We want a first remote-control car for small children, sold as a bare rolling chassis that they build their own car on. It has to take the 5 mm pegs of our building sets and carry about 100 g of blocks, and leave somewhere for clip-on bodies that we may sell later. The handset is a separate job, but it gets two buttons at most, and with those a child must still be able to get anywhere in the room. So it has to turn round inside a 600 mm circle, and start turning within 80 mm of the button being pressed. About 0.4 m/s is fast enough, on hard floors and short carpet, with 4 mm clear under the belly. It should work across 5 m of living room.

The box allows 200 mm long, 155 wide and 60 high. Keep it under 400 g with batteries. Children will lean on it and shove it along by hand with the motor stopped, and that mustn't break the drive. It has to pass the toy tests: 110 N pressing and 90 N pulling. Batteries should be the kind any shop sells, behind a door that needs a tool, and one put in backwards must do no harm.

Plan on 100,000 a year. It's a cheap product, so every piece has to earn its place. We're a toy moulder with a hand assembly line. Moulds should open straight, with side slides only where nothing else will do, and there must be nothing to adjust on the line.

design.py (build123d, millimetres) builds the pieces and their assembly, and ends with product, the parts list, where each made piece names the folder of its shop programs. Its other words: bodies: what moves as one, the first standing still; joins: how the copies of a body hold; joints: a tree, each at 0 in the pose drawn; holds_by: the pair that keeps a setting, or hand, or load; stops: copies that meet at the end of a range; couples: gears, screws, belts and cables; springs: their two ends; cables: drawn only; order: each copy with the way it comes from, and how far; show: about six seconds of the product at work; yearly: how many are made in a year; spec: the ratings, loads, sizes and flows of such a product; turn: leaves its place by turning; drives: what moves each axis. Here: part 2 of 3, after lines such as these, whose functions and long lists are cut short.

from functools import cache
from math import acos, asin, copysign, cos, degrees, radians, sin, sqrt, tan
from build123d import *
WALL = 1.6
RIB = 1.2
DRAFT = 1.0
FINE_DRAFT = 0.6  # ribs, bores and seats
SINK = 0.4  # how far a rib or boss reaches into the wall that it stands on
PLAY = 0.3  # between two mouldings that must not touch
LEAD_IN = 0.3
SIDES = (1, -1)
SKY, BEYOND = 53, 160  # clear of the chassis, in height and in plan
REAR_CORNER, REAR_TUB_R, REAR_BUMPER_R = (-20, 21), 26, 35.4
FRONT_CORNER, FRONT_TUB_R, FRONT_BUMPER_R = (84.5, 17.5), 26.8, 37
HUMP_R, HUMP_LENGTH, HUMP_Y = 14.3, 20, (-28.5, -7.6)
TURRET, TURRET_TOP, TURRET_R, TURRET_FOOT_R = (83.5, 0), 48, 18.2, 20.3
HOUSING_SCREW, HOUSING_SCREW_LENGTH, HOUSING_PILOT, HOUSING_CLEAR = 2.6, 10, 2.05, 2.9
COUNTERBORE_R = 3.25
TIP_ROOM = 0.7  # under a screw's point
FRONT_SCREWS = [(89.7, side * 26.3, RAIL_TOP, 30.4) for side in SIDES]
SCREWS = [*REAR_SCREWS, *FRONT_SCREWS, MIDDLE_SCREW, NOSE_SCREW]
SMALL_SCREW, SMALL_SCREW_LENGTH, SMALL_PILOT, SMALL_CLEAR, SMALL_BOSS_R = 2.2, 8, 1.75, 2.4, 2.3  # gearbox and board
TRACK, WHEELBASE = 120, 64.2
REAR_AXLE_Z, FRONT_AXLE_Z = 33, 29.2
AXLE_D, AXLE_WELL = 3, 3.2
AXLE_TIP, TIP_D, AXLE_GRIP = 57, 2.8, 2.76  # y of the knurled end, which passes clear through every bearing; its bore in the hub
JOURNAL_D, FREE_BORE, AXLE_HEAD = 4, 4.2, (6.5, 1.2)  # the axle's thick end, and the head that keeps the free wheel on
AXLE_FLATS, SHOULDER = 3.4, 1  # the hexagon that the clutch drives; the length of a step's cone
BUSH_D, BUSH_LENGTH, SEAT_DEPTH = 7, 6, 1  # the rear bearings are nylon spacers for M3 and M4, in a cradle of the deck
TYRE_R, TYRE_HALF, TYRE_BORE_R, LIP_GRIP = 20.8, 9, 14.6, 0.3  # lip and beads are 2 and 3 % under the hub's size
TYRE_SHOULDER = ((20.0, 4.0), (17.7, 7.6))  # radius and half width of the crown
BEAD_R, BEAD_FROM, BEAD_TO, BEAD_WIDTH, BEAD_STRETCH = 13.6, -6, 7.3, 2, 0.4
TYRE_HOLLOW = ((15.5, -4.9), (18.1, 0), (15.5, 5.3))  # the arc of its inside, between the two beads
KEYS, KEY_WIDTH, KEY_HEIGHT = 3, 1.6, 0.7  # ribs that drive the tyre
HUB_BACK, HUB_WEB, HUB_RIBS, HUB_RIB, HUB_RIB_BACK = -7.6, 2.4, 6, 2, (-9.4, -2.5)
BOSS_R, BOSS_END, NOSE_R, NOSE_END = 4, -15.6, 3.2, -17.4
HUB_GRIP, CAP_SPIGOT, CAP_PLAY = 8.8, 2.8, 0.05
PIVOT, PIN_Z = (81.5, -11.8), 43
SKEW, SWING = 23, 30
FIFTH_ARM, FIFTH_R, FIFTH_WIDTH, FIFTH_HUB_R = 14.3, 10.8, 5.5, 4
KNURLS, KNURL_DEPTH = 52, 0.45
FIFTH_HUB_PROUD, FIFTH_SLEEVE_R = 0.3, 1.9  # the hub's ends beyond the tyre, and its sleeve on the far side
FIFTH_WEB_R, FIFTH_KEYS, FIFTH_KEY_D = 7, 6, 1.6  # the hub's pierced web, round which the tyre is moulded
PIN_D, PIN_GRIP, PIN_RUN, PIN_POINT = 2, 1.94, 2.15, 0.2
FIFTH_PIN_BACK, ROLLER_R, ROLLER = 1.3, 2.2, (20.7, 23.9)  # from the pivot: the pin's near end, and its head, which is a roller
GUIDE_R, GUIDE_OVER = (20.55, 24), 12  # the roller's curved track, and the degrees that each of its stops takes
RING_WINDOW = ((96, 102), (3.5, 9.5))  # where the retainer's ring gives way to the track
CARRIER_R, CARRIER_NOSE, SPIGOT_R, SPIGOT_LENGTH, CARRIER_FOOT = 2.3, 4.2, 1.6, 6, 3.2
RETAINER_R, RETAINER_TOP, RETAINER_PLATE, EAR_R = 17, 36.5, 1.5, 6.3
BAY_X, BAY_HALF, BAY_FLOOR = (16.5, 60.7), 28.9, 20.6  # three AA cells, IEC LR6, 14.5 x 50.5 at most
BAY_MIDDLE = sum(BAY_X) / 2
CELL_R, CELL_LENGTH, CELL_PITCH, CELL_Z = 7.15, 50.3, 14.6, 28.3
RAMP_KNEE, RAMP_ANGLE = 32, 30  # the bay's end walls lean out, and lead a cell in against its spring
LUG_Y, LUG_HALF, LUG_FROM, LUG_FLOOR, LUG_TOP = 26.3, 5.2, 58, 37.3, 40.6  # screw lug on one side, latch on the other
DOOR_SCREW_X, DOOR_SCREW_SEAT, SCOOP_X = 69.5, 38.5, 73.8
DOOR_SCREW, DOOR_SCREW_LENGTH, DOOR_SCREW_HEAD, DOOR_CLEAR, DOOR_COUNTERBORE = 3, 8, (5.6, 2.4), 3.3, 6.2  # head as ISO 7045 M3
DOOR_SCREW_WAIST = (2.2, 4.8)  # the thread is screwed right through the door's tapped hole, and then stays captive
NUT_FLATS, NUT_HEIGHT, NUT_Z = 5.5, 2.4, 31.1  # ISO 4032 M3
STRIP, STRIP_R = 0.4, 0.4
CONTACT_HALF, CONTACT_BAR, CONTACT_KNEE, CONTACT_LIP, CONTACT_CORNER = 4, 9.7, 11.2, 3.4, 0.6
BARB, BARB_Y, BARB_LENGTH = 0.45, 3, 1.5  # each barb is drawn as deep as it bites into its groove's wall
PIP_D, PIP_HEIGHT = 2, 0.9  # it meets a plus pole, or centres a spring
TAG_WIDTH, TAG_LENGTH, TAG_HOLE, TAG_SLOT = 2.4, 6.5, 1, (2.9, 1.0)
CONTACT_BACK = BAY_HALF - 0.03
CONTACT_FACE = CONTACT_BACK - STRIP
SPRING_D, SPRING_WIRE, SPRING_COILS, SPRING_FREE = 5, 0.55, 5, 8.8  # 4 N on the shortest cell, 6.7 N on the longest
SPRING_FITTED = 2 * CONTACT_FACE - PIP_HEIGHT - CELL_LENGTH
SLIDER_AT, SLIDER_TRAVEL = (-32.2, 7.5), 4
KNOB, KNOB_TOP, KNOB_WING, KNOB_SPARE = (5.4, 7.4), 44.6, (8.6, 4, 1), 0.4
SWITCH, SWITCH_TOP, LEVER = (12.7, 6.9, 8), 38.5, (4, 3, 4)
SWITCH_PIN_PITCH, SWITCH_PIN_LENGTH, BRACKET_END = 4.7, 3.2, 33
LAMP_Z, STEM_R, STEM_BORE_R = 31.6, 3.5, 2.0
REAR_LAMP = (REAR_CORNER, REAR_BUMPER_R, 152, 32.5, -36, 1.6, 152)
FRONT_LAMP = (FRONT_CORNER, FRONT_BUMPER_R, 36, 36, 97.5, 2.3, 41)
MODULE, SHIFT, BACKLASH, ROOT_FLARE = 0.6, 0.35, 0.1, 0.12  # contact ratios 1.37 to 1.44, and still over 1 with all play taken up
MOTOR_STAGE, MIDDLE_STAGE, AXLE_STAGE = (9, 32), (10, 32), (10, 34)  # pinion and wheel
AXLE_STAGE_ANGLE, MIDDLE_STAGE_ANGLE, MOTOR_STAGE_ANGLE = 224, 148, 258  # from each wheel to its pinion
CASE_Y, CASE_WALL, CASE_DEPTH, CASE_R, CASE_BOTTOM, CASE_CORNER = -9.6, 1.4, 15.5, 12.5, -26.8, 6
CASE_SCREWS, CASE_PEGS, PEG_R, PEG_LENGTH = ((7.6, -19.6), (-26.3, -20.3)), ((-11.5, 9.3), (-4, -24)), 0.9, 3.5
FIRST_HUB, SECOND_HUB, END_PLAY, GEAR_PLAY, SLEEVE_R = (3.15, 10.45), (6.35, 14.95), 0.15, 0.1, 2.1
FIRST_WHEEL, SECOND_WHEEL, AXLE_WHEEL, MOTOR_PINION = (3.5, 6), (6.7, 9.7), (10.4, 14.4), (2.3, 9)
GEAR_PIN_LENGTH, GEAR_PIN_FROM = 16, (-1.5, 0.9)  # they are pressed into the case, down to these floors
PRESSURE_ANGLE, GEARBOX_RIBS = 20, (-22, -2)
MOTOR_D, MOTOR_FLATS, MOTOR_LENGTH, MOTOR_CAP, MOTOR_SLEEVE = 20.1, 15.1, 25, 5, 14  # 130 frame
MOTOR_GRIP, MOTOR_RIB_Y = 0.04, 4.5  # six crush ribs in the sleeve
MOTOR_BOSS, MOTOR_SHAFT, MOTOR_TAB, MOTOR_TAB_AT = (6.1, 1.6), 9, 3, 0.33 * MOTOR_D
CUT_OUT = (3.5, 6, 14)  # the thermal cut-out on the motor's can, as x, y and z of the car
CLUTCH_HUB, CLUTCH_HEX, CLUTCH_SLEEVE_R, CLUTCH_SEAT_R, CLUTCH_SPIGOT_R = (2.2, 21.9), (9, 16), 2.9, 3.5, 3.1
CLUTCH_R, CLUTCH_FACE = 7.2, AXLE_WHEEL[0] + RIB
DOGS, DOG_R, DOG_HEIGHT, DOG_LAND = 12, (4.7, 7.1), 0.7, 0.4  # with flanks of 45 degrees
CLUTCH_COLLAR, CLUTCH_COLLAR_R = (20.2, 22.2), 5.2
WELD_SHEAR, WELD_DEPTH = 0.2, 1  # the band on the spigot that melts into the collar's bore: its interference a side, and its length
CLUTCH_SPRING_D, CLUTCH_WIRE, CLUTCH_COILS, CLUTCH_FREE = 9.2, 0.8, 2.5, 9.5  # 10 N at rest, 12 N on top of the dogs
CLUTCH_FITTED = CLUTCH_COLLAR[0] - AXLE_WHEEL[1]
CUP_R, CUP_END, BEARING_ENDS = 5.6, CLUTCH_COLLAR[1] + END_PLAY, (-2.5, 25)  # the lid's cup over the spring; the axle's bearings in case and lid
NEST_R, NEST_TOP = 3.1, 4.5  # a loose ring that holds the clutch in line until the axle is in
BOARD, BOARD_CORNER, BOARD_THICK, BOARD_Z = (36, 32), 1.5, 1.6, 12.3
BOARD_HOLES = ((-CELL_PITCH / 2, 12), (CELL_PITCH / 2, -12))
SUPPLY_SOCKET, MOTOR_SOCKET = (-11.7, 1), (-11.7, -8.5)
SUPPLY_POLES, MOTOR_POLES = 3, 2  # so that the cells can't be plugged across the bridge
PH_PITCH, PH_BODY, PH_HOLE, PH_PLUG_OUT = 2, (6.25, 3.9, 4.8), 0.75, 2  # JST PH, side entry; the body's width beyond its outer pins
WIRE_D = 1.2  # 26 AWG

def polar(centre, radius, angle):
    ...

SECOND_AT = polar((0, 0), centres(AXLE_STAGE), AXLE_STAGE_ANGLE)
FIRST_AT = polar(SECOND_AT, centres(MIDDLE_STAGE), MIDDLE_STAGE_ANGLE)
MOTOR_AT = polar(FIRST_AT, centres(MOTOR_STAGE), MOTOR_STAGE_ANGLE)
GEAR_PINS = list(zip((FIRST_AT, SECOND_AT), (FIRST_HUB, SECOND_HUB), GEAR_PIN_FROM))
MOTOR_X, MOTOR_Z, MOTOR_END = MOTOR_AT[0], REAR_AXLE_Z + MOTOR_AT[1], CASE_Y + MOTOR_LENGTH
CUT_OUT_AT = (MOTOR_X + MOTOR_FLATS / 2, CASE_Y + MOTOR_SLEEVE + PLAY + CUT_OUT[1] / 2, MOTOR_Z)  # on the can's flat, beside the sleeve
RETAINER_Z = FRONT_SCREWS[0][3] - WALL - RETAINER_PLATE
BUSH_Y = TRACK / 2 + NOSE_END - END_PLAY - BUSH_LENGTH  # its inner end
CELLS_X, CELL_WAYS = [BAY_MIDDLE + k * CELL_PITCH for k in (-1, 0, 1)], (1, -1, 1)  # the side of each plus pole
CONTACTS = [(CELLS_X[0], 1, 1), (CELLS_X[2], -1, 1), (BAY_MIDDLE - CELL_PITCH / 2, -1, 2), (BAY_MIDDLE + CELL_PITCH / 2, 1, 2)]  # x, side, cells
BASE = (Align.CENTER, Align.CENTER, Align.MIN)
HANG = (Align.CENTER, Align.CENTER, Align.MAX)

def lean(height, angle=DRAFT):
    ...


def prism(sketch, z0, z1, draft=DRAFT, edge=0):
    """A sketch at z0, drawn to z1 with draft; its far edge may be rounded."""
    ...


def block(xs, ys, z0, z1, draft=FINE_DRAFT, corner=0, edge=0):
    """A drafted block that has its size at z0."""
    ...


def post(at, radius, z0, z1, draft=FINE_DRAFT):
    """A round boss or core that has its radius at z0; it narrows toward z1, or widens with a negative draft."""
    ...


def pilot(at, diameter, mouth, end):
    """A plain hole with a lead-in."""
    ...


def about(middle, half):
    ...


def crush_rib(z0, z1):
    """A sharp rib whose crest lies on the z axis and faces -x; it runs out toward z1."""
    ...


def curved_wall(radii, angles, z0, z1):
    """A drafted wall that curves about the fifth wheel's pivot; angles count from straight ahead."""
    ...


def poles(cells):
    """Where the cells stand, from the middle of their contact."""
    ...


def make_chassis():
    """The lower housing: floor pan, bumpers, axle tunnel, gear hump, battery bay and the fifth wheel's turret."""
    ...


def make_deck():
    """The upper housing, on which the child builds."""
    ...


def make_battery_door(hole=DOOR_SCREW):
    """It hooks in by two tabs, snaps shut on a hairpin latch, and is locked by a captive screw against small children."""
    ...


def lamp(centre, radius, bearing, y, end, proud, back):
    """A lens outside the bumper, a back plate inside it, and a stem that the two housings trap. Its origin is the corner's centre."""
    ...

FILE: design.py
def stem_core(centre, radius, bearing, y, end):
    ahead, offset, start = (1 if bearing < 90 else -1), y - centre[1], end - centre[0]
    depth = sqrt(radius**2 - (offset + STEM_BORE_R) ** 2) - abs(start)
    return Solid.make_cone(STEM_BORE_R + lean(depth + 1), STEM_BORE_R, depth + 1, Plane((start - ahead, offset, 0), z_dir=(ahead, 0, 0)))


def make_front_lamp():
    return lamp(*FRONT_LAMP)


def make_rear_lamp():
    return lamp(*REAR_LAMP)


def make_slider():
    """The cap on the switch's lever; z = 0 is its underside."""
    high = KNOB_TOP - SWITCH_TOP - 0.2
    with BuildPart() as slider:
        with BuildSketch(Plane.YZ):
            with BuildLine():
                crown = ThreePointArc((-KNOB[1] / 2, high - 1.2), (0, high), (KNOB[1] / 2, high - 1.2))
                Polyline(crown @ 1, (KNOB[1] / 2, 0), (-KNOB[1] / 2, 0), crown @ 0)
            make_face()
            with Locations(*[crown @ (k / 4) for k in range(1, 4)]):  # grip ribs
                Circle(0.3)
        extrude(amount=KNOB[0], both=True)
        add(block(about(0, KNOB[0] / 2), about(0, KNOB[1] / 2 - 0.01), 0, high + 1, DRAFT), mode=Mode.INTERSECT)
        Box(*KNOB_WING, align=BASE)
        Box(LEVER[1] - 0.06, LEVER[0] - 0.06, LEVER[2] - 0.2, align=BASE, mode=Mode.SUBTRACT)
    return slider.part


# ---- Wheels, about z, which points outward from the middle of the tyre

def bead_radius(z):
    return BEAD_R - lean(z - BEAD_FROM, FINE_DRAFT)


def tyre_key(play):
    return block((BEAD_R - 0.8, BEAD_R + KEY_HEIGHT + play), about(0, KEY_WIDTH / 2 + play), BEAD_FROM - SINK, BEAD_TO + (SINK if play else -SINK))


def make_tyre():
    """A smooth, hollow crown; its two beads are stretched over the hub, on three keys, between flange and cap."""
    lip = TYRE_BORE_R + 0.5
    with BuildPart() as tyre:
        with BuildSketch(Plane.XZ):
            with BuildLine():
                crown = Spline((lip, -TYRE_HALF), *[(r, -z) for r, z in TYRE_SHOULDER[::-1]], (TYRE_R, 0), *TYRE_SHOULDER, (lip, TYRE_HALF))
                hollow = ThreePointArc(*TYRE_HOLLOW)
                outer, inner = ([(bead_radius(z) - BEAD_STRETCH, z) for z in ends]
                                for ends in ((BEAD_TO, BEAD_TO - BEAD_WIDTH), (BEAD_FROM + BEAD_WIDTH, BEAD_FROM)))
                Polyline(crown @ 1, (TYRE_BORE_R, TYRE_HALF), (TYRE_BORE_R, BEAD_TO), *outer, hollow @ 1)
                Polyline(hollow @ 0, *inner, (TYRE_BORE_R, BEAD_FROM), (TYRE_BORE_R, -TYRE_HALF), crown @ 0)
            make_face()
        revolve(axis=Axis.Z)
        with PolarLocations(0, KEYS):
            add(tyre_key(0.02), mode=Mode.SUBTRACT)
    return tyre.part


def ribbed_hub(bore):
    """A ribbed drum on a boss; bore: its middle, as corners of the section from the web's face to the boss's nose."""
    drum, rim, web = BEAD_R - WALL, TYRE_BORE_R + LIP_GRIP, HUB_WEB + WALL
    with BuildPart() as rib:
        with BuildSketch(Plane.XZ):
            Polygon((BOSS_R - 0.6, HUB_RIB_BACK[0]), (drum + 0.6, HUB_RIB_BACK[1]), (drum + 0.6, HUB_WEB + SINK), (BOSS_R - 0.6, HUB_WEB + SINK),
                    align=None)
        extrude(amount=RIB, both=True)
        add(block((0, TYRE_R), about(0, HUB_RIB / 2), web, BOSS_END), mode=Mode.INTERSECT)
    boss = [(NOSE_R, NOSE_END), (NOSE_R, BOSS_END), (BOSS_R - 0.4, BOSS_END), (BOSS_R - 0.1, BOSS_END + 0.3), (BOSS_R + 0.1, HUB_WEB)]
    flange = [(drum - 0.1, HUB_WEB), (drum, BEAD_FROM + 0.2), (TYRE_BORE_R - 1.2, HUB_BACK), (rim, HUB_BACK), (rim, BEAD_FROM)]
    tyre_seat = [(BEAD_R, BEAD_FROM), (bead_radius(BEAD_TO - 0.4), BEAD_TO - 0.4), (bead_radius(BEAD_TO) - LEAD_IN, BEAD_TO)]
    cap_seat = [(drum, BEAD_TO), (drum, BEAD_TO - CAP_SPIGOT), (drum - 0.3, web)]
    with BuildPart() as hub:
        with BuildSketch(Plane.XZ):
            Polygon(*bore, *boss, *flange, *tyre_seat, *cap_seat, align=None)
        revolve(axis=Axis.Z)
        with PolarLocations(0, HUB_RIBS):
            add(rib.part)
        with PolarLocations(0, KEYS):
            add(tyre_key(0))
    return hub.part


def make_hub():
    """It is pressed on the axle's knurl, down to the floor of its bore."""
    floor = AXLE_TIP - TRACK / 2
    core = [(BOSS_R - WALL + 0.1, HUB_WEB + WALL), (BOSS_R - WALL, floor + WALL), (0, floor + WALL)]
    return ribbed_hub([*core, (0, floor), (AXLE_GRIP / 2, floor), (AXLE_GRIP / 2, floor - HUB_GRIP), (AXLE_D / 2 + 0.02, floor - HUB_GRIP - LEAD_IN),
                       (AXLE_WELL / 2 + 0.02, NOSE_END + LEAD_IN), (AXLE_WELL / 2 + 0.2, NOSE_END)])


def make_free_hub():
    """It turns on the axle, behind the axle's head."""
    web, land, far = HUB_WEB + WALL, FREE_BORE / 2, BEAD_FROM + AXLE_D
    outer, inner = (land + lean(length, FINE_DRAFT) for length in (web - far, BEAD_FROM - NOSE_END))
    return ribbed_hub([(outer + LEAD_IN, web), (outer, web - LEAD_IN), (land, far), (land, BEAD_FROM), (inner, NOSE_END)])


def make_hub_cap():
    """It keeps the tyre on the hub and closes the hub's face."""
    spigot, end = BEAD_R - WALL - CAP_PLAY, BEAD_TO - CAP_SPIGOT
    with BuildPart() as cap:
        with BuildSketch(Plane.XZ) as section:
            Polygon((0, BEAD_TO), (spigot - RIB, BEAD_TO), (spigot - RIB, end), (spigot - 0.3, end), (spigot, end + 0.3), (spigot, BEAD_TO),
                    (TYRE_BORE_R - 0.05, BEAD_TO), (TYRE_BORE_R - 0.05, TYRE_HALF + 0.1), (0, TYRE_HALF + 0.1), align=None)
            fillet(section.vertices().group_by(Axis.X)[-1].sort_by(Axis.Y)[-1], 0.4)
        revolve(axis=Axis.Z)
    return cap.part


def rod(diameter, length, end):
    with BuildPart() as bar:
        Cylinder(diameter / 2, length, align=BASE)
        chamfer(bar.edges().filter_by(GeomType.CIRCLE), end)
    return bar.part


AXLE_LENGTH = AXLE_TIP + TRACK / 2 + HUB_WEB + WALL + PLAY  # under the head
AXLE_STEPS = [AXLE_TIP - CASE_Y + z for z in (CLUTCH_HEX[0] + 0.8, CUP_END)]  # from the rear axle's tip: where its hexagon starts and ends
FRONT_AXLE_STEP = AXLE_TIP + TRACK / 2 + NOSE_END + PLAY  # inside the free hub


def axle_profile(step):
    """From the tip: the knurl's seat, the shank, and from the step on the thick end and its head."""
    tip, shank, journal, head, end = TIP_D / 2, AXLE_D / 2, JOURNAL_D / 2, AXLE_HEAD[0] / 2, AXLE_LENGTH + AXLE_HEAD[1]
    return [(0, 0), (tip - LEAD_IN, 0), (tip, LEAD_IN), (tip, HUB_GRIP + LEAD_IN), (shank, HUB_GRIP + 2 * LEAD_IN), (shank, step),
            (journal, step + SHOULDER), (journal, AXLE_LENGTH - 0.2), (journal + 0.2, AXLE_LENGTH), (head, AXLE_LENGTH),
            (head, end - LEAD_IN), (head - LEAD_IN, end), (0, end)]


def turned(profile):
    with BuildPart() as body:
        with BuildSketch(Plane.XZ):
            Polygon(*profile, align=None)
        revolve(axis=Axis.Z)
    return body.part


def make_axle():
    """The rear one: hardened and headed, with a hexagon for the clutch and a straight knurl of 2.95 at the tip, drawn plain"""
    with BuildPart() as axle:
        add(turned(axle_profile(AXLE_STEPS[0])))
        with BuildSketch(Plane.XY.offset(AXLE_STEPS[0])):
            Circle(JOURNAL_D)
            RegularPolygon(AXLE_FLATS / 2, 6, major_radius=False, mode=Mode.SUBTRACT)
        extrude(amount=AXLE_STEPS[1] - AXLE_STEPS[0], mode=Mode.SUBTRACT)
    return axle.part


def make_front_axle():
    """Like the rear one, but thick only in the free hub; its knurl is drawn plain"""
    return turned(axle_profile(FRONT_AXLE_STEP))


# ---- Fifth wheel

def make_fifth_hub():
    """A drum with a pierced web, and a sleeve that stops on the pin's head."""
    near, far, web = -FIFTH_HUB_PROUD, FIFTH_WIDTH + FIFTH_HUB_PROUD, about(FIFTH_WIDTH / 2, WALL / 2)
    end, bore = ROLLER[0] - FIFTH_ARM + FIFTH_WIDTH / 2, PIN_GRIP / 2
    with BuildPart() as hub:
        add(turned([(bore, near), (FIFTH_HUB_R, near), (FIFTH_HUB_R, web[0]), (FIFTH_WEB_R, web[0]), (FIFTH_WEB_R, web[1]), (FIFTH_HUB_R, web[1]),
                    (FIFTH_HUB_R, far), (FIFTH_SLEEVE_R + 0.1, far), (FIFTH_SLEEVE_R, end), (bore + LEAD_IN, end), (bore, end - LEAD_IN)]))
        with Locations((0, 0, FIFTH_WIDTH / 2)), PolarLocations((FIFTH_HUB_R + FIFTH_WEB_R - 0.4) / 2, FIFTH_KEYS):
            Cylinder(FIFTH_KEY_D / 2, 2 * WALL, mode=Mode.SUBTRACT)
    return hub.part


def make_fifth_tyre():
    """A straight-knurled ring, moulded round and through its hub's web."""
    pitch = 360 / KNURLS
    with BuildPart() as tyre:
        with BuildSketch():
            Polygon(*[polar((0, 0), r, (k + part) * pitch) for k in range(KNURLS)
                      for r, part in ((FIFTH_R, -0.2), (FIFTH_R, 0.2), (FIFTH_R - KNURL_DEPTH, 0.5))], align=None)
            Circle(FIFTH_HUB_R - 1, mode=Mode.SUBTRACT)
        extrude(amount=FIFTH_WIDTH)
        add(make_fifth_hub(), mode=Mode.SUBTRACT)
    return tyre.part


def fifth_pin_profile():
    """From the near end; the head's face is a flat cone, so that it meets the fence at its middle."""
    radius, (under, end) = PIN_D / 2, [FIFTH_PIN_BACK + at for at in ROLLER]
    return [(0, 0), (radius - PIN_POINT, 0), (radius, PIN_POINT), (radius, under - 0.2), (radius + 0.2, under), (ROLLER_R, under),
            (ROLLER_R, end - 0.2), (ROLLER_R / 2, end), (0, end)]


def make_fifth_pin():
    """Hardened; its head is the roller that swings the wheel. The straight knurl under the hub is drawn plain"""
    return turned(fifth_pin_profile())


def make_fifth_carrier():
    """The swivel in which the near end of the fifth wheel's pin runs; z is the swivel's axis and y the pin's"""
    with BuildPart() as carrier:
        with BuildSketch(Plane.XZ):
            top, foot = TURRET_TOP - WALL - PIN_Z + 0.25, -CARRIER_FOOT - SPIGOT_LENGTH
            Polygon((0, foot), (SPIGOT_R - 0.3, foot), (SPIGOT_R, foot + 0.3), (SPIGOT_R, -CARRIER_FOOT), (CARRIER_R, -CARRIER_FOOT),
                    (CARRIER_R, CARRIER_R),
                    (SPIGOT_R, CARRIER_R), (SPIGOT_R, top - 0.3), (SPIGOT_R - 0.3, top), (0, top), align=None)
        revolve(axis=Axis.Z)
        with Locations(Rot(-90, 0, 0)):
            add(post((0, 0), CARRIER_R - 0.2, 0, CARRIER_NOSE, DRAFT))
            add(post((0, 0), PIN_RUN / 2, -FIFTH_PIN_BACK - 0.1, CARRIER_NOSE + 1, 0), mode=Mode.SUBTRACT)
    return carrier.part


def make_fifth_retainer():
    """It seats the carrier, and bears and stops the pin's roller, which runs along it against the way of travel"""
    plate, floor = RETAINER_Z + RETAINER_PLATE, PIN_Z - CARRIER_FOOT - SPIGOT_LENGTH - 0.4
    ears = [(x, y) for x, y, _, _ in FRONT_SCREWS]
    with BuildSketch() as gap:  # all that the roller sweeps
        Polygon(*[polar(polar(PIVOT, r, 90 - a), ROLLER_R, turn - a)
                  for r, a, turn in ((GUIDE_R[0] - 3, 0, 180), (GUIDE_R[0] - 3, SWING, 0), (GUIDE_R[1] + 3, SWING, 0),
                                     (GUIDE_R[1] + 3, 0, 180))], align=None)
    with BuildPart() as retainer:
        with BuildSketch(Plane.XY.offset(RETAINER_Z)):
            with Locations(TURRET):
                Circle(RETAINER_R + 0.3)
            with Locations((ears[0][0], 0)):
                SlotCenterToCenter(2 * ears[0][1], 2 * EAR_R, rotation=90)
        extrude(amount=RETAINER_PLATE)
        add([post(TURRET, RETAINER_R, plate, RETAINER_TOP, DRAFT), *[post(at, EAR_R - 0.2, plate, plate + 1.5, DRAFT) for at in ears]])
        add([block(about(x - 1, EAR_R - 2), (y / 2, y), plate, plate + 1.5, DRAFT) for x, y in ears])  # they tie the ears to the ring
        add([post(TURRET, RETAINER_R - 1.5, plate, RETAINER_TOP + 1, -DRAFT), block(*RING_WINDOW, RETAINER_TOP + 1, plate, DRAFT),
             *[post(at, COUNTERBORE_R + WALL + 0.15, plate, plate + 2, 0) for at in ears]], mode=Mode.SUBTRACT)
        add(curved_wall(GUIDE_R, (-GUIDE_OVER, SWING + GUIDE_OVER), plate - SINK, PIN_Z + PIN_D / 2))
        add(post(PIVOT, SPIGOT_R + 1.3, PIN_Z - CARRIER_FOOT - 0.05, plate - SINK, -FINE_DRAFT))
        add(block(about(PIVOT[0], 1.1), (PIVOT[1] - 4.3, PIVOT[1] - 2), plate - SINK, RETAINER_TOP - 0.5))
        add([prism(gap.sketch, PIN_Z - ROLLER_R - 0.05, SKY, 0), pilot(PIVOT, 2 * SPIGOT_R + 0.24, PIN_Z - CARRIER_FOOT - 0.05, floor),
             post(PIVOT, SPIGOT_R + 0.1, RETAINER_Z, floor - RIB, DRAFT),
             *[post(at, HOUSING_CLEAR / 2, RETAINER_Z - 1, plate + 1, 0) for at in ears]], mode=Mode.SUBTRACT)
    return retainer.part


# ---- Gearbox

def gear_outline(teeth, shift):
    """Involute teeth of full height; one points along x. The wheels give all the backlash, and their roots flare."""
    pitch = MODULE * teeth / 2
    base, root = pitch * cos(radians(PRESSURE_ANGLE)), pitch + MODULE * (shift - 1.25)
    tip, (thinning, flare) = pitch + MODULE * (shift + 1), ((BACKLASH, ROOT_FLARE) if shift < 0 else (0, 0))
    involute = lambda r: degrees(tan(acos(base / r)) - acos(base / r))
    at_pitch = 90 / teeth + degrees((MODULE * shift * tan(radians(PRESSURE_ANGLE)) - thinning / 2) / pitch)
    half = lambda r: at_pitch + involute(pitch) - (involute(r) if r >= base else -degrees(flare / r))
    start = max(base, root)
    flank = [start + (tip - start) * f for f in (0, 0.15, 0.4, 0.7, 1)]
    edges = []
    for k in range(teeth):
        point = lambda r, side, turn=k: Vector(*polar((0, 0), r, turn * 360 / teeth + side * half(r)))
        edges += [Edge.make_spline([point(r, side) for r in flank]) for side in SIDES]
        edges += [Edge.make_line(point(tip, -1), point(tip, 1)), Edge.make_line(point(root, 1), point(root, -1, k + 1))]
        edges += [Edge.make_line(point(root, side), point(start, side)) for side in SIDES if root < base]
    face = Face(Wire(edges))
    return Sketch([face if face.normal_at().Z > 0 else -face])


def gear(bore, hub=None, wheel=None, pinion=None):
    """A hub (radius, from, to) between the gearbox's thrust faces, with a webbed wheel and a pinion (teeth, from, to)."""
    with BuildPart() as body:
        if hub:
            add([post((0, 0), hub[0], wheel[1], end, DRAFT) for end in hub[1:]])
        for toothing, shift in ((wheel, -SHIFT), (pinion, SHIFT)):
            if toothing:
                add(prism(gear_outline(toothing[0], shift), *toothing[1:], 0))
        if wheel:
            with BuildSketch(Plane.XY.offset(wheel[1])):
                Circle(MODULE * (wheel[0] / 2 - 4))
                Circle(hub[0], mode=Mode.SUBTRACT)
            extrude(amount=wheel[2] - wheel[1] - WALL, mode=Mode.SUBTRACT)
        Cylinder(bore / 2, 4 * CASE_DEPTH, mode=Mode.SUBTRACT)
        chamfer(body.edges().filter_by(GeomType.CIRCLE).filter_by(lambda e: e.radius < bore / 2 + 0.01), 0.2)
    return body.part


def make_motor_pinion():
    return gear(PIN_GRIP, pinion=(MOTOR_STAGE[0], *MOTOR_PINION))


def make_first_gear():
    return gear(PIN_D + GEAR_PLAY, (SLEEVE_R, *FIRST_HUB), (MOTOR_STAGE[1], *FIRST_WHEEL), (MIDDLE_STAGE[0], FIRST_WHEEL[1], SECOND_WHEEL[1] + 0.4))


def make_second_gear():
    return gear(PIN_D + GEAR_PLAY, (SLEEVE_R, *SECOND_HUB), (MIDDLE_STAGE[1], *SECOND_WHEEL), (AXLE_STAGE[0], SECOND_WHEEL[1], SECOND_HUB[1]))


def dog(play):
    """One radial tooth of the clutch; with play at its top and ends, the groove that it rests in."""
    land, top = DOG_LAND / 2 - play, CLUTCH_FACE + DOG_HEIGHT + play
    foot = land + DOG_HEIGHT + play + 0.1
    with BuildPart() as tooth:
        with BuildSketch(Plane.YZ.offset(DOG_R[0] - 2 * play)):
            Polygon((-foot, CLUTCH_FACE - 0.1), (foot, CLUTCH_FACE - 0.1), (land, top), (-land, top), align=None)
        extrude(amount=DOG_R[1] - DOG_R[0] + 4 * play)
    return tooth.part


def make_axle_gear():
    """It turns on the clutch's hub; a spring presses the grooves of its web onto the dogs."""
    bore, rim, web = CLUTCH_SEAT_R + GEAR_PLAY / 2, MODULE * (AXLE_STAGE[1] / 2 - 4), CLUTCH_FACE + 0.05
    with BuildPart() as body:
        add(prism(gear_outline(AXLE_STAGE[1], -SHIFT), *AXLE_WHEEL, 0))
        add([post((0, 0), rim, AXLE_WHEEL[0], web, 0), pilot((0, 0), 2 * bore, web, CASE_DEPTH)], mode=Mode.SUBTRACT)
        with BuildSketch(Plane.XY.offset(AXLE_WHEEL[1])):
            Circle(rim)
            Circle(CLUTCH_SPRING_D / 2 + PLAY, mode=Mode.SUBTRACT)
        extrude(amount=web + WALL + PLAY - AXLE_WHEEL[1], mode=Mode.SUBTRACT)
        with PolarLocations(0, DOGS):
            add(dog(0.1), mode=Mode.SUBTRACT)
    return body.part


def make_clutch_hub():
    """It slides on the axle's hexagon, and carries dogs, gear, spring and collar."""
    (start, end), shank, clear = CLUTCH_HUB, (AXLE_D + GEAR_PLAY) / 2, FREE_BORE / 2
    sleeve = CLUTCH_SLEEVE_R - lean(AXLE_WHEEL[0] - start, FINE_DRAFT)
    mouth = clear + lean(end - CLUTCH_HEX[1] - 1, FINE_DRAFT)
    bore = [(mouth + 0.2, end), (mouth, end - 0.2), (clear, CLUTCH_HEX[1] + 1), (shank, CLUTCH_HEX[1]), (shank, start)]
    flange = [(CLUTCH_SLEEVE_R, AXLE_WHEEL[0]), (CLUTCH_R, AXLE_WHEEL[0]), (CLUTCH_R, CLUTCH_FACE), (CLUTCH_SEAT_R, CLUTCH_FACE)]
    shoulder = (CLUTCH_SEAT_R - lean(CLUTCH_COLLAR[0] - CLUTCH_FACE, FINE_DRAFT), CLUTCH_COLLAR[0])
    band, step = CLUTCH_SPIGOT_R + WELD_SHEAR, CLUTCH_COLLAR[0] + WELD_DEPTH
    spigot = [(band, CLUTCH_COLLAR[0]), (band, step), (CLUTCH_SPIGOT_R, step + WELD_SHEAR), (CLUTCH_SPIGOT_R, end)]
    with BuildPart() as hub:
        add(turned([*bore, (sleeve - LEAD_IN, start), (sleeve, start + LEAD_IN), *flange, shoulder, *spigot]))
        with PolarLocations(0, DOGS):
            add(dog(0))
        with BuildSketch(Plane.XY.offset(CLUTCH_HEX[0])):
            RegularPolygon(AXLE_FLATS / 2 + 0.02, 6, major_radius=False)
        extrude(amount=CLUTCH_HEX[1] + 1 - CLUTCH_HEX[0], taper=-FINE_DRAFT, mode=Mode.SUBTRACT)
    return hub.part


def make_clutch_collar():
    """It is welded on the hub by ultrasound, in a shear joint, down to a shoulder that sets the spring's force."""
    start, end = CLUTCH_COLLAR
    return turned([(CLUTCH_SPIGOT_R + 0.2, start), (CLUTCH_COLLAR_R, start), (CLUTCH_COLLAR_R, end - LEAD_IN), (CLUTCH_COLLAR_R - LEAD_IN, end),
                   (CLUTCH_SPIGOT_R, end), (CLUTCH_SPIGOT_R, start + 0.2)])


def tube(outside, bore, length):
    with BuildPart() as body:
        Cylinder(outside / 2, length, align=BASE)
        Cylinder(bore / 2, length, align=BASE, mode=Mode.SUBTRACT)
    return body.part


def make_clutch_spring():
    """Drawn as a tube of its fitted length"""
    return tube(CLUTCH_SPRING_D, CLUTCH_SPRING_D - 2 * CLUTCH_WIRE, CLUTCH_FITTED)


def case_plan(inset):
    left, right, bottom = -HUMP_LENGTH - CASE_R + inset, CASE_R - inset, CASE_BOTTOM + inset
    with BuildSketch() as plan:
        Polygon((left, bottom), (right, bottom), (right, right), (left, right), align=None)
        corners = plan.vertices().sort_by_distance((left, bottom))
        fillet(corners[1:], CASE_R - inset)
        fillet(plan.vertices().sort_by_distance((left, bottom))[0], CASE_CORNER - inset)
    return plan.sketch


def motor_plan(grow, at=(0, 0), turn=0):
    with BuildSketch() as plan:
        with Locations(at):
            Circle(MOTOR_D / 2 + grow)
            Rectangle(2 * MOTOR_D, MOTOR_FLATS + 2 * grow, rotation=turn, mode=Mode.INTERSECT)
    return plan.sketch

def make_gearbox_case():
    """A tray with the motor's sleeve on its back; it hangs on the axle, and the gear hump and two ribs of the deck take its torque."""
    floor, peg_floor = CASE_DEPTH + CASE_WALL - SMALL_SCREW_LENGTH - TIP_ROOM, CASE_DEPTH - PEG_LENGTH - PLAY
    thrust, inside = CLUTCH_HUB[0] - END_PLAY, CASE_WALL - SINK
    flat, round_ = MOTOR_FLATS / 2 - MOTOR_GRIP, MOTOR_D / 2 - MOTOR_GRIP
    with BuildPart() as case:
        add([prism(case_plan(0), CASE_DEPTH, 0), prism(motor_plan(CASE_WALL + 0.2, MOTOR_AT, 90), SINK, -MOTOR_SLEEVE, FINE_DRAFT)])
        add([prism(case_plan(CASE_WALL - 0.1), CASE_DEPTH, CASE_WALL),
             prism(motor_plan(0.1 + lean(MOTOR_SLEEVE, FINE_DRAFT), MOTOR_AT, 90), -MOTOR_SLEEVE, 0, FINE_DRAFT)], mode=Mode.SUBTRACT)
        with Locations(MOTOR_AT), PolarLocations(0, 2):
            with Locations((flat, MOTOR_RIB_Y), (flat, -MOTOR_RIB_Y), Location((0, round_), 90)):
                add(crush_rib(SINK, 0.2 - MOTOR_SLEEVE))
        add([post(at, SLEEVE_R, hub[0] - END_PLAY, inside, -DRAFT) for at, hub, _ in GEAR_PINS])
        add(post(FIRST_AT, SLEEVE_R - 0.1, SINK, GEAR_PIN_FROM[0] - 1))
        add([post((0, 0), NEST_R + RIB, NEST_TOP, inside, -DRAFT), post((0, 0), CLUTCH_SLEEVE_R, BEARING_ENDS[0], SINK, -DRAFT)])
        add([post(at, SMALL_BOSS_R, CASE_DEPTH, inside, -DRAFT) for at in (*CASE_SCREWS, *CASE_PEGS)])
        holes = [pilot(at, PIN_GRIP, hub[0] - END_PLAY, start) for at, hub, start in GEAR_PINS]
        holes += [pilot((0, 0), 2 * NEST_R, NEST_TOP, thrust), pilot((0, 0), AXLE_D + GEAR_PLAY, thrust, BEARING_ENDS[0])]
        holes += [pilot(at, SMALL_PILOT, CASE_DEPTH, floor) for at in CASE_SCREWS]
        holes += [pilot(at, 2 * PEG_R + GEAR_PLAY, CASE_DEPTH, peg_floor) for at in CASE_PEGS]
        holes += [post(at, SMALL_BOSS_R - 1, 0, end - RIB, DRAFT) for ats, end in ((CASE_SCREWS, floor), (CASE_PEGS, peg_floor)) for at in ats]
        add([*holes, pilot(MOTOR_AT, MOTOR_BOSS[0] + 0.06, 0, CASE_WALL + 1)], mode=Mode.SUBTRACT)
    return case.part


def make_gearbox_lid():
    """Two pointed pegs lead it on and two screws hold it; it carries the far ends of the pins, and the axle beyond the clutch."""
    back, reach, point = CASE_DEPTH + CASE_WALL, GEAR_PIN_LENGTH + END_PLAY, CASE_DEPTH - PEG_LENGTH
    with BuildPart() as lid:
        add(prism(case_plan(0), CASE_DEPTH, back, DRAFT, 0.4))
        add([post(at, SLEEVE_R, hub[1] + END_PLAY, CASE_DEPTH + SINK, -DRAFT) for at, hub, _ in GEAR_PINS])
        add(post(SECOND_AT, SLEEVE_R, back - SINK, GEAR_PIN_FROM[1] + reach + 1.1, DRAFT))
        for at in CASE_PEGS:
            add([post(at, PEG_R, CASE_DEPTH + SINK, point + 1, 0), post(at, PEG_R, point + 1, point, 20)])
        add([post((0, 0), CUP_R + CASE_WALL, CUP_END + CASE_WALL, back - SINK, -DRAFT),
             post((0, 0), JOURNAL_D / 2 + CASE_WALL, CUP_END, BEARING_ENDS[1], DRAFT)])
        add([*[pilot(at, PIN_D + 0.04, hub[1] + END_PLAY, start + reach) for at, hub, start in GEAR_PINS],
             post((0, 0), CUP_R, CUP_END, CASE_DEPTH, -DRAFT), pilot((0, 0), JOURNAL_D + GEAR_PLAY, BEARING_ENDS[1], CUP_END),
             *[post(at, SMALL_CLEAR / 2, CASE_DEPTH - 1, back + 1, 0) for at in CASE_SCREWS]], mode=Mode.SUBTRACT)
    return lid.part


# ---- Cell contacts: x along the row of cells, y up from the bay's floor, z toward the cell

def contact_outline(cells, top):
    """A barbed tongue for each cell; a single one has a solder tag, and two are joined by a bar over the cheeks."""
    edge = [(CONTACT_HALF - CONTACT_CORNER, 0), (CONTACT_HALF, CONTACT_CORNER), (CONTACT_HALF, BARB_Y - BARB_LENGTH),
            (CONTACT_HALF + BARB, BARB_Y - PLAY), (CONTACT_HALF + BARB, BARB_Y), (CONTACT_HALF, BARB_Y)]
    x = poles(cells)[-1]
    start = [(TAG_WIDTH / 2, -TAG_LENGTH), (TAG_WIDTH / 2, 0)] if cells == 1 else \
        [(x - CONTACT_HALF, CONTACT_BAR), *[(x - dx, y) for dx, y in edge[::-1]]]
    right = [*start, *[(x + dx, y) for dx, y in edge], (x + CONTACT_HALF, top)]
    return right + [(-x, y) for x, y in right[::-1]]


def contact(cells):
    """It is pushed down its grooves until the barbs bite; its lip is bent back onto the bay's ramp."""
    half, centre = poles(cells)[-1] + CONTACT_HALF, (CONTACT_KNEE, -STRIP_R)
    with BuildPart() as plate:
        with BuildSketch():
            Polygon(*contact_outline(cells, CONTACT_KNEE), align=None)
        extrude(amount=STRIP)
        with BuildSketch(Plane.YZ):
            with BuildLine():
                bends = [CenterArc(centre, radius, 90, -RAMP_ANGLE) for radius in (STRIP_R, STRIP_R + STRIP)]
                Line(bends[0] @ 0, bends[1] @ 0)
                Polyline(bends[0] @ 1, *[bend @ 1 + (bend % 1) * CONTACT_LIP for bend in bends], bends[1] @ 1)
            make_face()
        extrude(amount=half, both=True)
        for z, mode in ((STRIP, Mode.ADD), (0, Mode.SUBTRACT)):
            with Locations(*[(x, CELL_Z - BAY_FLOOR, z) for x in poles(cells)]):
                Cone(PIP_D / 2 + PIP_HEIGHT, PIP_D / 2, PIP_HEIGHT, align=BASE, mode=mode)
        if cells == 1:
            with Locations((0, TAG_WIDTH / 2 - TAG_LENGTH)):
                Hole(TAG_HOLE / 2)
    return plate.part


def make_cell_spring():
    """A coil under each minus pole, soldered round its pip; drawn as a tube of its fitted length"""
    return tube(SPRING_D, SPRING_D - 2 * SPRING_WIRE, SPRING_FITTED)


def make_end_contact():
    return contact(1)


def make_bridge_contact():
    return contact(2)


# ---- Board and bought parts

def ph_pins(at, count):
    return [(at[0], at[1] + ((count - 1) / 2 - k) * PH_PITCH) for k in range(count)]


def make_receiver_board():
    with BuildPart() as board:
        with BuildSketch():
            RectangleRounded(*BOARD, BOARD_CORNER)
            with Locations(*BOARD_HOLES):
                Circle(SMALL_CLEAR / 2, mode=Mode.SUBTRACT)
            with Locations(*ph_pins(SUPPLY_SOCKET, SUPPLY_POLES), *ph_pins(MOTOR_SOCKET, MOTOR_POLES)):
                Circle(PH_HOLE / 2, mode=Mode.SUBTRACT)
        extrude(amount=BOARD_THICK)
    return board.part


def make_socket(count=MOTOR_POLES):
    """JST S2B-PH-K or S3B-PH-K; its origin lies amid its pins on the board, and its mouth faces -x."""
    deep, wide, high = PH_BODY[0], PH_BODY[1] + (count - 1) * PH_PITCH, PH_BODY[2]
    with BuildPart() as socket:
        with Locations((-deep, 0, high / 2)):
            Box(deep + 1.3, wide, high, align=(Align.MIN, Align.CENTER, Align.CENTER))
            Box(4.8, wide - 1.2, high - 1.2, align=(Align.MIN, Align.CENTER, Align.CENTER), mode=Mode.SUBTRACT)
        with Locations((-deep, 0, high)):
            Box(3.5, 1.2, 2, align=(Align.MIN, Align.CENTER, Align.CENTER), mode=Mode.SUBTRACT)  # keyway
        with Locations(*ph_pins((0, 0), count)):
            Cylinder(0.33, 3.4, align=HANG)
    return socket.part


def make_plug(count=MOTOR_POLES):
    """JST PHR-2 or PHR-3, in the socket's frame."""
    deep, wide, high = PH_BODY[0], PH_BODY[1] + (count - 1) * PH_PITCH, PH_BODY[2]
    with BuildPart() as plug:
        with Locations((-deep, 0, high / 2)):
            Box(4.75, wide - 1.17, high - 1.17, align=(Align.MIN, Align.CENTER, Align.CENTER))
            Box(PH_PLUG_OUT, wide - 0.1, high - 0.6, align=(Align.MAX, Align.CENTER, Align.CENTER))
        with Locations((-deep, 0, high - 0.6)):
            Box(3.2, 1, 0.6, align=(Align.MIN, Align.CENTER, Align.CENTER))  # key
    return plug.part


def make_supply_socket():
    return make_socket(SUPPLY_POLES)


def make_supply_plug():
    return make_plug(SUPPLY_POLES)


def make_motor():
    with BuildPart() as motor:
        extrude(motor_plan(0), MOTOR_CAP - MOTOR_LENGTH)
        fillet(motor.faces().sort_by(Axis.Z)[-1].edges(), 0.9)
        add(prism(motor_plan(-0.5), MOTOR_CAP - MOTOR_LENGTH, -MOTOR_LENGTH, 0))  # brush cap
        Cylinder(MOTOR_BOSS[0] / 2, MOTOR_BOSS[1], align=BASE)
        Cylinder(PIN_D / 2 + 0.02, 2 * MOTOR_BOSS[1] + 2, mode=Mode.SUBTRACT)
        with Locations((0, 0, -MOTOR_LENGTH)):
            Cylinder(MOTOR_BOSS[0] / 2, MOTOR_TAB / 2, align=HANG)
            with Locations((MOTOR_TAB_AT, 0), (-MOTOR_TAB_AT, 0)):
                Box(0.4, MOTOR_D / 10, MOTOR_TAB, align=HANG)
    return motor.part


def make_motor_shaft():
    with BuildPart() as shaft:
        add(post((0, 0), PIN_D / 2, -MOTOR_BOSS[1] - 0.9, MOTOR_SHAFT, 0))
        chamfer(shaft.edges().group_by(Axis.Z)[-1], 0.2)
    return shaft.part


def make_capacitor():
    """A ceramic disc whose leads span the motor's tabs."""
    with BuildPart() as capacitor:
        Cylinder(2, 1.8)
        fillet(capacitor.edges().filter_by(GeomType.CIRCLE), 0.7)
        Cylinder(0.25, 2 * MOTOR_TAB_AT - 0.4, rotation=(90, 0, 0))
    return capacitor.part


def make_cut_out():
    """A bimetal switch in a plastic case, with a lead at each end; its origin lies amid the face on the motor's can."""
    with BuildPart() as cut_out:
        Box(*CUT_OUT, align=(Align.MIN, Align.CENTER, Align.CENTER))
    return cut_out.part


def make_switch_body():
    long, wide, high = SWITCH
    with BuildPart() as body:
        Box(long - 0.4, wide - 0.4, high, align=BASE)
        with Locations((0, 0, 0.8)):
            Box(long, wide, high - 0.8, align=BASE)  # steel frame
        with Locations((0, 0, high)):
            Box(LEVER[0] + SLIDER_TRAVEL + 0.2, LEVER[1] + 0.2, 2, mode=Mode.SUBTRACT)
        with GridLocations(SWITCH_PIN_PITCH, 0, 3, 1):
            Box(1.2, 0.4, SWITCH_PIN_LENGTH, align=HANG)
    return body.part


def make_switch_lever():
    with BuildPart() as lever:
        with Locations((-SLIDER_TRAVEL / 2, 0, SWITCH[2] - 0.95)):
            Box(LEVER[0], LEVER[1], LEVER[2] + 0.95, align=BASE)
    return lever.part


def make_cell():
    """AA, IEC LR6."""
    with BuildPart() as cell:
        add(rod(2 * CELL_R, CELL_LENGTH - 1.2, 0.4))
        Cylinder(2.55, CELL_LENGTH, align=BASE)
    return cell.part


def pan_screw(d, length, head, high, point):
    with BuildPart() as screw:
        Cylinder(head / 2, high, align=BASE)
        fillet(screw.edges().sort_by(Axis.Z)[-1], 0.5 * high)
        Cylinder(d / 2, length - point[0], align=HANG)
        with Locations((0, 0, -length)):
            Cone(point[1] / 2, d / 2, point[0], align=BASE)
        with BuildSketch(Plane.XZ) as recess:
            Polygon((-0.3 * head, high), (-0.08 * head, 0.3 * high), (0.08 * head, 0.3 * high), (0.3 * head, high), align=None)
        for turn in (0, 90):
            extrude(recess.sketch.rotate(Axis.Z, turn), 0.06 * head, both=True, mode=Mode.SUBTRACT)
    return screw.part


def tapping_screw(d, length):
    return pan_screw(d, length, round(1.9 * d, 1), 0.83 * d, (0.8 * d, 0.2 * d))


def make_door_screw():
    waist, long = DOOR_SCREW_WAIST
    with BuildPart() as screw:
        add(pan_screw(DOOR_SCREW, DOOR_SCREW_LENGTH, *DOOR_SCREW_HEAD, (0.35, 2.3)))
        with BuildSketch():
            Circle(DOOR_SCREW)
            Circle(waist / 2, mode=Mode.SUBTRACT)
        extrude(amount=-long, mode=Mode.SUBTRACT)
    return screw.part


def make_spacer():
    return tube(BUSH_D, FREE_BORE, BUSH_LENGTH)


def make_bush():
    return tube(BUSH_D, AXLE_WELL, BUSH_LENGTH)


def make_door_nut():
    with BuildPart() as nut:
        with BuildSketch():
            RegularPolygon(NUT_FLATS / 2, 6, major_radius=False)
            Circle(DOOR_SCREW / 2, mode=Mode.SUBTRACT)
        extrude(amount=NUT_HEIGHT)
    return nut.part


# ---- Places

def meshed(turn, stage, angle):
    """How a pinion must be turned to mesh with a wheel that is turned so, and from which it lies at that angle."""
    return angle + 180 - 180 / stage[0] + (angle - turn) * stage[1] / stage[0]


SECOND_TURN = meshed(0, AXLE_STAGE, AXLE_STAGE_ANGLE)
FIRST_TURN = meshed(SECOND_TURN, MIDDLE_STAGE, MIDDLE_STAGE_ANGLE)
MOTOR_TURN = meshed(FIRST_TURN, MOTOR_STAGE, MOTOR_STAGE_ANGLE)
GEARBOX = Pos(0, CASE_Y, REAR_AXLE_Z) * Rot(90, 0, 0)
AXLES = ((0, REAR_AXLE_Z), (WHEELBASE, FRONT_AXLE_Z))
WHEELS = [Pos(x, side * TRACK / 2, z) * Rot(-90 * side, 0, 0) * Rot(0, 0, 30) for x, z in AXLES for side in SIDES]
SWIVEL = Pos(*PIVOT, PIN_Z) * Rot(0, 0, -SKEW)
FIFTH = SWIVEL * Rot(-90, 0, 0) * Pos(0, 0, FIFTH_ARM - FIFTH_WIDTH / 2)
SWITCH_PLACE = Pos(*SLIDER_AT, SWITCH_TOP - SWITCH[2]) * Rot(0, 0, -90)
BOARD_PLACE = Pos(BAY_MIDDLE, 0, BOARD_Z) * Rot(180, 0, 0)
SUPPLY_PLACE, SOCKET_PLACE = [BOARD_PLACE * Pos(*at, BOARD_THICK) for at in (SUPPLY_SOCKET, MOTOR_SOCKET)]
CONTACT_PLACES = [Pos(x, side * CONTACT_BACK, BAY_FLOOR) * Rot(0, 0, 90 - 90 * side) * Rot(90, 0, 0) for x, side, _ in CONTACTS]
SPRING_PLACES = [Pos(x, -way * CONTACT_FACE, CELL_Z) * Rot(-90 * way, 0, 0) for x, way in zip(CELLS_X, CELL_WAYS)]


def lamp_places(centre):
    return [Pos(centre[0], side * centre[1], LAMP_Z) * Rot(90 - 90 * side, 0, 0) for side in SIDES]


if __name__ == "__main__":
    tyre, hub, free_hub, cap = make_tyre(), make_hub(), make_free_hub(), make_hub_cap()
    front_lamp, rear_lamp, cell, spring = make_front_lamp(), make_rear_lamp(), make_cell(), make_cell_spring()
    end_contact, bridge_contact = make_end_contact(), make_bridge_contact()
    gear_pin = rod(PIN_D, GEAR_PIN_LENGTH, PIN_POINT)
    housing_screw, small_screw = tapping_screw(HOUSING_SCREW, HOUSING_SCREW_LENGTH), tapping_screw(SMALL_SCREW, SMALL_SCREW_LENGTH)
    assembly = Compound(children=[
        Location() * make_chassis(),  # Chassis-1
        Location() * make_deck(),  # Deck-1
        Location() * make_battery_door(),  # Battery door-1
        *[place * front_lamp for place in lamp_places(FRONT_CORNER)],  # Front lamp
        *[place * rear_lamp for place in lamp_places(REAR_CORNER)],  # Rear lamp
        Pos(0, AXLE_TIP, REAR_AXLE_Z) * Rot(90, 0, 0) * make_axle(),  # Axle-1
        Pos(WHEELBASE, AXLE_TIP, FRONT_AXLE_Z) * Rot(90, 0, 0) * make_front_axle(),  # Front axle-1
        *[place * hub for place in WHEELS[::2]],  # Hub
        *[place * free_hub for place in WHEELS[1::2]],  # Free hub
        Pos(0, -BUSH_Y, REAR_AXLE_Z) * Rot(90, 0, 0) * make_spacer(),  # Axle spacer-1
        Pos(0, BUSH_Y, REAR_AXLE_Z) * Rot(-90, 0, 0) * make_bush(),  # Axle bush-1
        *[place * tyre for place in WHEELS],  # Tyre
        *[place * cap for place in WHEELS],  # Hub cap
        Location() * make_fifth_retainer(),  # Fifth-wheel retainer-1
        SWIVEL * make_fifth_carrier(),  # Fifth-wheel carrier-1
        SWIVEL * Pos(0, -FIFTH_PIN_BACK, 0) * Rot(-90, 0, 0) * make_fifth_pin(),  # Fifth-wheel pin-1
        FIFTH * make_fifth_hub(),  # Fifth-wheel hub-1
        FIFTH * make_fifth_tyre(),  # Fifth-wheel tyre-1
        GEARBOX * make_gearbox_case(),  # Gearbox case-1
        GEARBOX * make_gearbox_lid(),  # Gearbox lid-1
        GEARBOX * Pos(*MOTOR_AT) * Rot(0, 0, 90) * make_motor(),  # Motor-1
        GEARBOX * Pos(*MOTOR_AT) * make_motor_shaft(),  # Motor shaft-1
        GEARBOX * Pos(*MOTOR_AT, -MOTOR_LENGTH - MOTOR_TAB + 0.4) * make_capacitor(),  # Motor capacitor-1
        Pos(*CUT_OUT_AT) * make_cut_out(),  # Motor cut-out-1
        GEARBOX * Pos(*MOTOR_AT) * Rot(0, 0, MOTOR_TURN) * make_motor_pinion(),  # Motor pinion-1
        GEARBOX * Pos(*FIRST_AT) * Rot(0, 0, FIRST_TURN) * make_first_gear(),  # First gear-1
        GEARBOX * Pos(*SECOND_AT) * Rot(0, 0, SECOND_TURN) * make_second_gear(),  # Second gear-1
        GEARBOX * make_axle_gear(),  # Axle gear-1
        GEARBOX * make_clutch_hub(),  # Clutch hub-1
        GEARBOX * Pos(0, 0, AXLE_WHEEL[1]) * make_clutch_spring(),  # Clutch spring-1
        GEARBOX * make_clutch_collar(),  # Clutch collar-1
        *[GEARBOX * Pos(*at, start) * gear_pin for at, _, start in GEAR_PINS],  # Gear pin
        SWITCH_PLACE * make_switch_body(),  # Slide switch-1
        SWITCH_PLACE * make_switch_lever(),  # Switch lever-1
        Pos(SLIDER_AT[0], SLIDER_AT[1] + SLIDER_TRAVEL / 2, SWITCH_TOP + 0.2) * make_slider(),  # Slider-1
        *[place * end_contact for place in CONTACT_PLACES[:2]],  # End contact
        *[place * bridge_contact for place in CONTACT_PLACES[2:]],  # Bridge contact
        *[place * spring for place in SPRING_PLACES],  # Cell spring
        *[place * Pos(0, 0, SPRING_FITTED) * cell for place in SPRING_PLACES],  # Cell
        BOARD_PLACE * make_receiver_board(),  # Receiver board-1
        SOCKET_PLACE * make_socket(),  # Socket-1
        SOCKET_PLACE * make_plug(),  # Plug-1
        SUPPLY_PLACE * make_supply_socket(),  # Supply socket-1
        SUPPLY_PLACE * make_supply_plug(),  # Supply plug-1
        *[Pos(x, y, seat) * housing_screw for x, y, _, seat in SCREWS],  # Housing screw
        *[GEARBOX * Pos(*at, CASE_DEPTH + CASE_WALL) * small_screw for at in CASE_SCREWS],  # Gearbox screw
        *[BOARD_PLACE * Pos(*at, BOARD_THICK) * small_screw for at in BOARD_HOLES],  # Board screw
        Pos(DOOR_SCREW_X, -LUG_Y, DOOR_SCREW_SEAT) * make_door_screw(),  # Door screw-1
        Pos(DOOR_SCREW_X, -LUG_Y, NUT_Z) * Rot(0, 0, 30) * make_door_nut(),  # Door nut-1
    ])


def moulded(folder, material, finish):
    return {"folder": folder, "material": material, "finish": finish}


def lead(finish, *points):
    return {"d": WIRE_D, "finish": finish + " plastic", "through": [["frame", list(at), list(way)] for at, way in points]}


def in_gearbox(at, depth=CASE_DEPTH / 2):
    return [at[0], CASE_Y - depth, REAR_AXLE_Z + at[1]]


def copies(name, *numbers):
    return [f"{name}-{n}" for n in numbers]


def wheel(n):
    """Hub, tyre and cap of a wheel; the odd ones are on the far side."""
    return [f"{'Hub' if n % 2 else 'Free hub'}-{(n + 1) // 2}", f"Tyre-{n}", f"Hub cap-{n}"]


def tyre_steps(n):
    out = FAR if n % 2 else NEAR
    return [{"put": [f"Tyre-{n}"], "from": out, "travel": 20}, {"put": [f"Hub cap-{n}"], "from": out, "travel": 8}]


def contact_steps(n):
    spring = {"put": [f"Cell spring-{n + 1}"], "from": [0, CELL_WAYS[n], 0], "travel": 5}
    return [{"group": f"contact {n + 1}", "steps": [{"put": [SPRUNG[n]]}, spring]}, {"put": [f"@contact {n + 1}"], "from": UP, "travel": 25}]


def rolled(axle, lag, fifth):
    """All wheels: degrees of the driven one, what the inner ones have fallen behind it, and the fifth wheel's way in like degrees."""
    return {"rear axle": axle, "front axle.turn": axle, "free rear wheel": round(lag), "free front wheel": round(lag),
            "fifth wheel": round(fifth * TYRE_R / FIFTH_R)}


SPRUNG = ("Bridge contact-1", "Bridge contact-2", "End contact-2")  # the contacts at the three minus poles
WHITE, ORANGE = "#eeeef3 plastic", "#f4762a plastic"
MOTOR_NAME = "small brushed DC motor 130, 6 V, 12500 rpm, clockwise, knurled shaft"
SWITCH_NAME = "slide switch SPDT, 12.7 x 6.9, 4 mm travel, lever 4"
VOLTS, MOTOR_VOLTS, MOTOR_RPM, MOTOR_RATED, MOTOR_STALL, GEAR_EFFICIENCY = 4.5, 6, 12500, 0.0007, 0.0036, 0.9**3
AHEAD, BACK, FAR, NEAR, UP, DOWN = [1, 0, 0], [-1, 0, 0], [0, 1, 0], [0, -1, 0], [0, 0, 1], [0, 0, -1]
PIN_WAY = [*polar((0, 0), 1, 90 - SKEW), 0]
PIN_BACK = [-v for v in PIN_WAY]
PLUG_X, PLUG_Z = BAY_MIDDLE + SUPPLY_SOCKET[0] - PH_BODY[0] - PH_PLUG_OUT, BOARD_Z - BOARD_THICK - PH_BODY[2] / 2
SUPPLY_Y, MOTOR_Y = -SUPPLY_SOCKET[1], -MOTOR_SOCKET[1]
TAG_Y, TAG_Z = CONTACT_BACK - STRIP / 2, BAY_FLOOR - TAG_LENGTH
PLUS_TAG, MINUS_TAG = (CELLS_X[0], TAG_Y, TAG_Z), (CELLS_X[2], -TAG_Y, TAG_Z)
PIN_END = SWITCH_TOP - SWITCH[2] - SWITCH_PIN_LENGTH
TAB_END = MOTOR_END + MOTOR_TAB
CUT_OUT_ENDS = [(CUT_OUT_AT[0] + CUT_OUT[0] / 2, CUT_OUT_AT[1], MOTOR_Z + way * CUT_OUT[2] / 2) for way in (-1, 1)]
HAND, PULL = 110, 90  # newtons: the compression and tension tests for toys

# At full lock the car turns about the point where the fifth wheel's pin, drawn out, meets the line of the rear axle.
LOCK_RADIUS = PIVOT[0] / tan(radians(SWING)) - PIVOT[1]
INNER_LAG = TRACK / (LOCK_RADIUS + TRACK / 2)
FIFTH_AT_LOCK = (PIVOT[0] / sin(radians(SWING)) + FIFTH_ARM) / (LOCK_RADIUS + TRACK / 2)
SHIFT_RUN, FULL_RUN = 180, 900

product = {
    "name": "Child's radio-controlled building car",
    "yearly": 100000,
    "pieces": {
        "Chassis": moulded("chassis", "ABS", WHITE),
        "Deck": moulded("deck", "ABS", WHITE),
        "Battery door": moulded("battery_door", "ABS", WHITE),
        "Front lamp": moulded("front_lamp", "ABS", ORANGE),
        "Rear lamp": moulded("rear_lamp", "ABS", ORANGE),
        "Slider": moulded("slider", "ABS", "#ee5a24 plastic"),
        "Hub": moulded("hub", "ABS", WHITE),
        "Free hub": moulded("free_hub", "ABS", WHITE),
        "Hub cap": moulded("hub_cap", "ABS", "#f98a45 plastic"),
        "Tyre": moulded("tyre", "TPE", "#2e2e30 rubber"),
        "Axle": {"folder": "axle", "material": "bolt steel 23MnB4", "finish": "nickel"},
        "Front axle": {"folder": "front_axle", "material": "bolt steel 23MnB4", "finish": "nickel"},
        "Fifth-wheel pin": {"folder": "fifth_pin", "material": "bolt steel 23MnB4", "finish": "nickel"},
        "Fifth-wheel retainer": moulded("fifth_retainer", "acetal (POM)", WHITE),
        "Fifth-wheel carrier": moulded("fifth_carrier", "PA6", "white plastic"),
        "Fifth-wheel hub": moulded("fifth_hub", "acetal (POM)", "#6f7595 plastic"),
        "Fifth-wheel tyre": moulded("fifth_tyre", "TPE", "#333335 rubber"),
        "Gearbox case": moulded("gearbox_case", "acetal (POM)", "#e6e2d3 plastic"),
        "Gearbox lid": moulded("gearbox_lid", "acetal (POM)", "#e6e2d3 plastic"),
        "Motor pinion": moulded("motor_pinion", "acetal (POM)", "white plastic"),
        "First gear": moulded("first_gear", "PA6", "#efe6c8 plastic"),
        "Second gear": moulded("second_gear", "acetal (POM)", "white plastic"),
        "Axle gear": moulded("axle_gear", "PA6", "#efe6c8 plastic"),
        "Clutch hub": moulded("clutch_hub", "acetal (POM)", "white plastic"),
        "Clutch collar": moulded("clutch_collar", "acetal (POM)", "white plastic"),
        "Clutch spring": {"folder": "clutch_spring", "material": "spring steel", "finish": "steel"},
        "End contact": {"folder": "end_contact", "material": "steel DC01", "finish": "nickel"},
        "Bridge contact": {"folder": "bridge_contact", "material": "steel DC01", "finish": "nickel"},
        "Cell spring": {"folder": "cell_spring", "material": "spring steel", "finish": "nickel"},
        "Receiver board": {"folder": "receiver_board", "material": "FR4", "finish": "green plastic"},
        "Motor": {"bought": MOTOR_NAME, "material": "steel", "finish": "zinc steel", "grams": 16.6},
        "Motor shaft": {"bought": MOTOR_NAME, "material": "steel", "finish": "steel", "grams": 0.27},
        "Motor capacitor": {"bought": "ceramic disc capacitor 100 nF 50 V", "material": "ceramic", "finish": "#c9892f plastic", "grams": 0.1},
        "Motor cut-out": {"bought": "bimetal thermal cut-out 70 C, self-resetting, 2 A, 14 x 6 x 3.5, plastic case", "material": "PA6",
                          "finish": "black plastic", "grams": 0.5},
        "Slide switch": {"bought": SWITCH_NAME, "material": "zinc steel", "finish": "zinc steel", "grams": 1.54},
        "Switch lever": {"bought": SWITCH_NAME, "material": "pom", "finish": "black plastic", "grams": 0.3},
        "Socket": {"bought": "JST S2B-PH-K socket, 2 poles, 2 A", "material": "PA6", "finish": "white plastic", "grams": 0.2},
        "Plug": {"bought": "JST PHR-2 plug, 2 poles, 2 A", "material": "PA6", "finish": "white plastic", "grams": 0.15},
        "Supply socket": {"bought": "JST S3B-PH-K socket, 3 poles, 2 A", "material": "PA6", "finish": "white plastic", "grams": 0.27},
        "Supply plug": {"bought": "JST PHR-3 plug, 3 poles, 2 A", "material": "PA6", "finish": "white plastic", "grams": 0.2},
        "Cell": {"bought": "CELL AA", "grams": 23},
        "Axle spacer": {"bought": f"nylon spacer {BUSH_D} x {FREE_BORE} x {BUSH_LENGTH}", "material": "PA6", "finish": "black plastic",
                        "grams": 0.17},
        "Axle bush": {"bought": f"nylon spacer {BUSH_D} x {AXLE_WELL} x {BUSH_LENGTH}", "material": "PA6", "finish": "black plastic", "grams": 0.21},
        "Gear pin": {"bought": f"ISO2338 {PIN_D}x{GEAR_PIN_LENGTH}"},
        "Housing screw": {"bought": f"TAPPING {HOUSING_SCREW}x{HOUSING_SCREW_LENGTH}"},
        "Gearbox screw": {"bought": f"TAPPING {SMALL_SCREW}x{SMALL_SCREW_LENGTH}"},
        "Board screw": {"bought": f"TAPPING {SMALL_SCREW}x{SMALL_SCREW_LENGTH}"},
        "Door screw": {"bought": f"captive pan head screw M{DOOR_SCREW} x {DOOR_SCREW_LENGTH}, waisted, cross recess", "material": "steel",
                       "finish": "nickel", "grams": 0.7,
                       "threads": [{"male": True, "d": DOOR_SCREW, "pitch": 0.5, "from": [0, 0, -DOOR_SCREW_WAIST[1]],
                                    "to": [0, 0, -DOOR_SCREW_LENGTH]}]},
        "Door nut": {"bought": f"ISO4032 M{DOOR_SCREW}"},
    },
    "bodies": {
        "frame": ["Chassis-1"],
        # Only the wheel on the outside of the curve is driven: a pair locked to one axle would push the fifth wheel straight on.
        "driven wheel": ["Axle-1", "Clutch hub-1", "Axle gear-1", "Clutch spring-1", "Clutch collar-1", *wheel(1)],
        "free rear wheel": wheel(2),
        "front wheel": ["Front axle-1", *wheel(3)],
        "free front wheel": wheel(4),
        "second gear": ["Second gear-1"],
        "first gear": ["First gear-1"],
        "rotor": ["Motor shaft-1", "Motor pinion-1"],
        "carrier": ["Fifth-wheel carrier-1"],
        "fifth wheel": ["Fifth-wheel pin-1", "Fifth-wheel hub-1", "Fifth-wheel tyre-1"],
        "slider": ["Switch lever-1", "Slider-1"],
    },
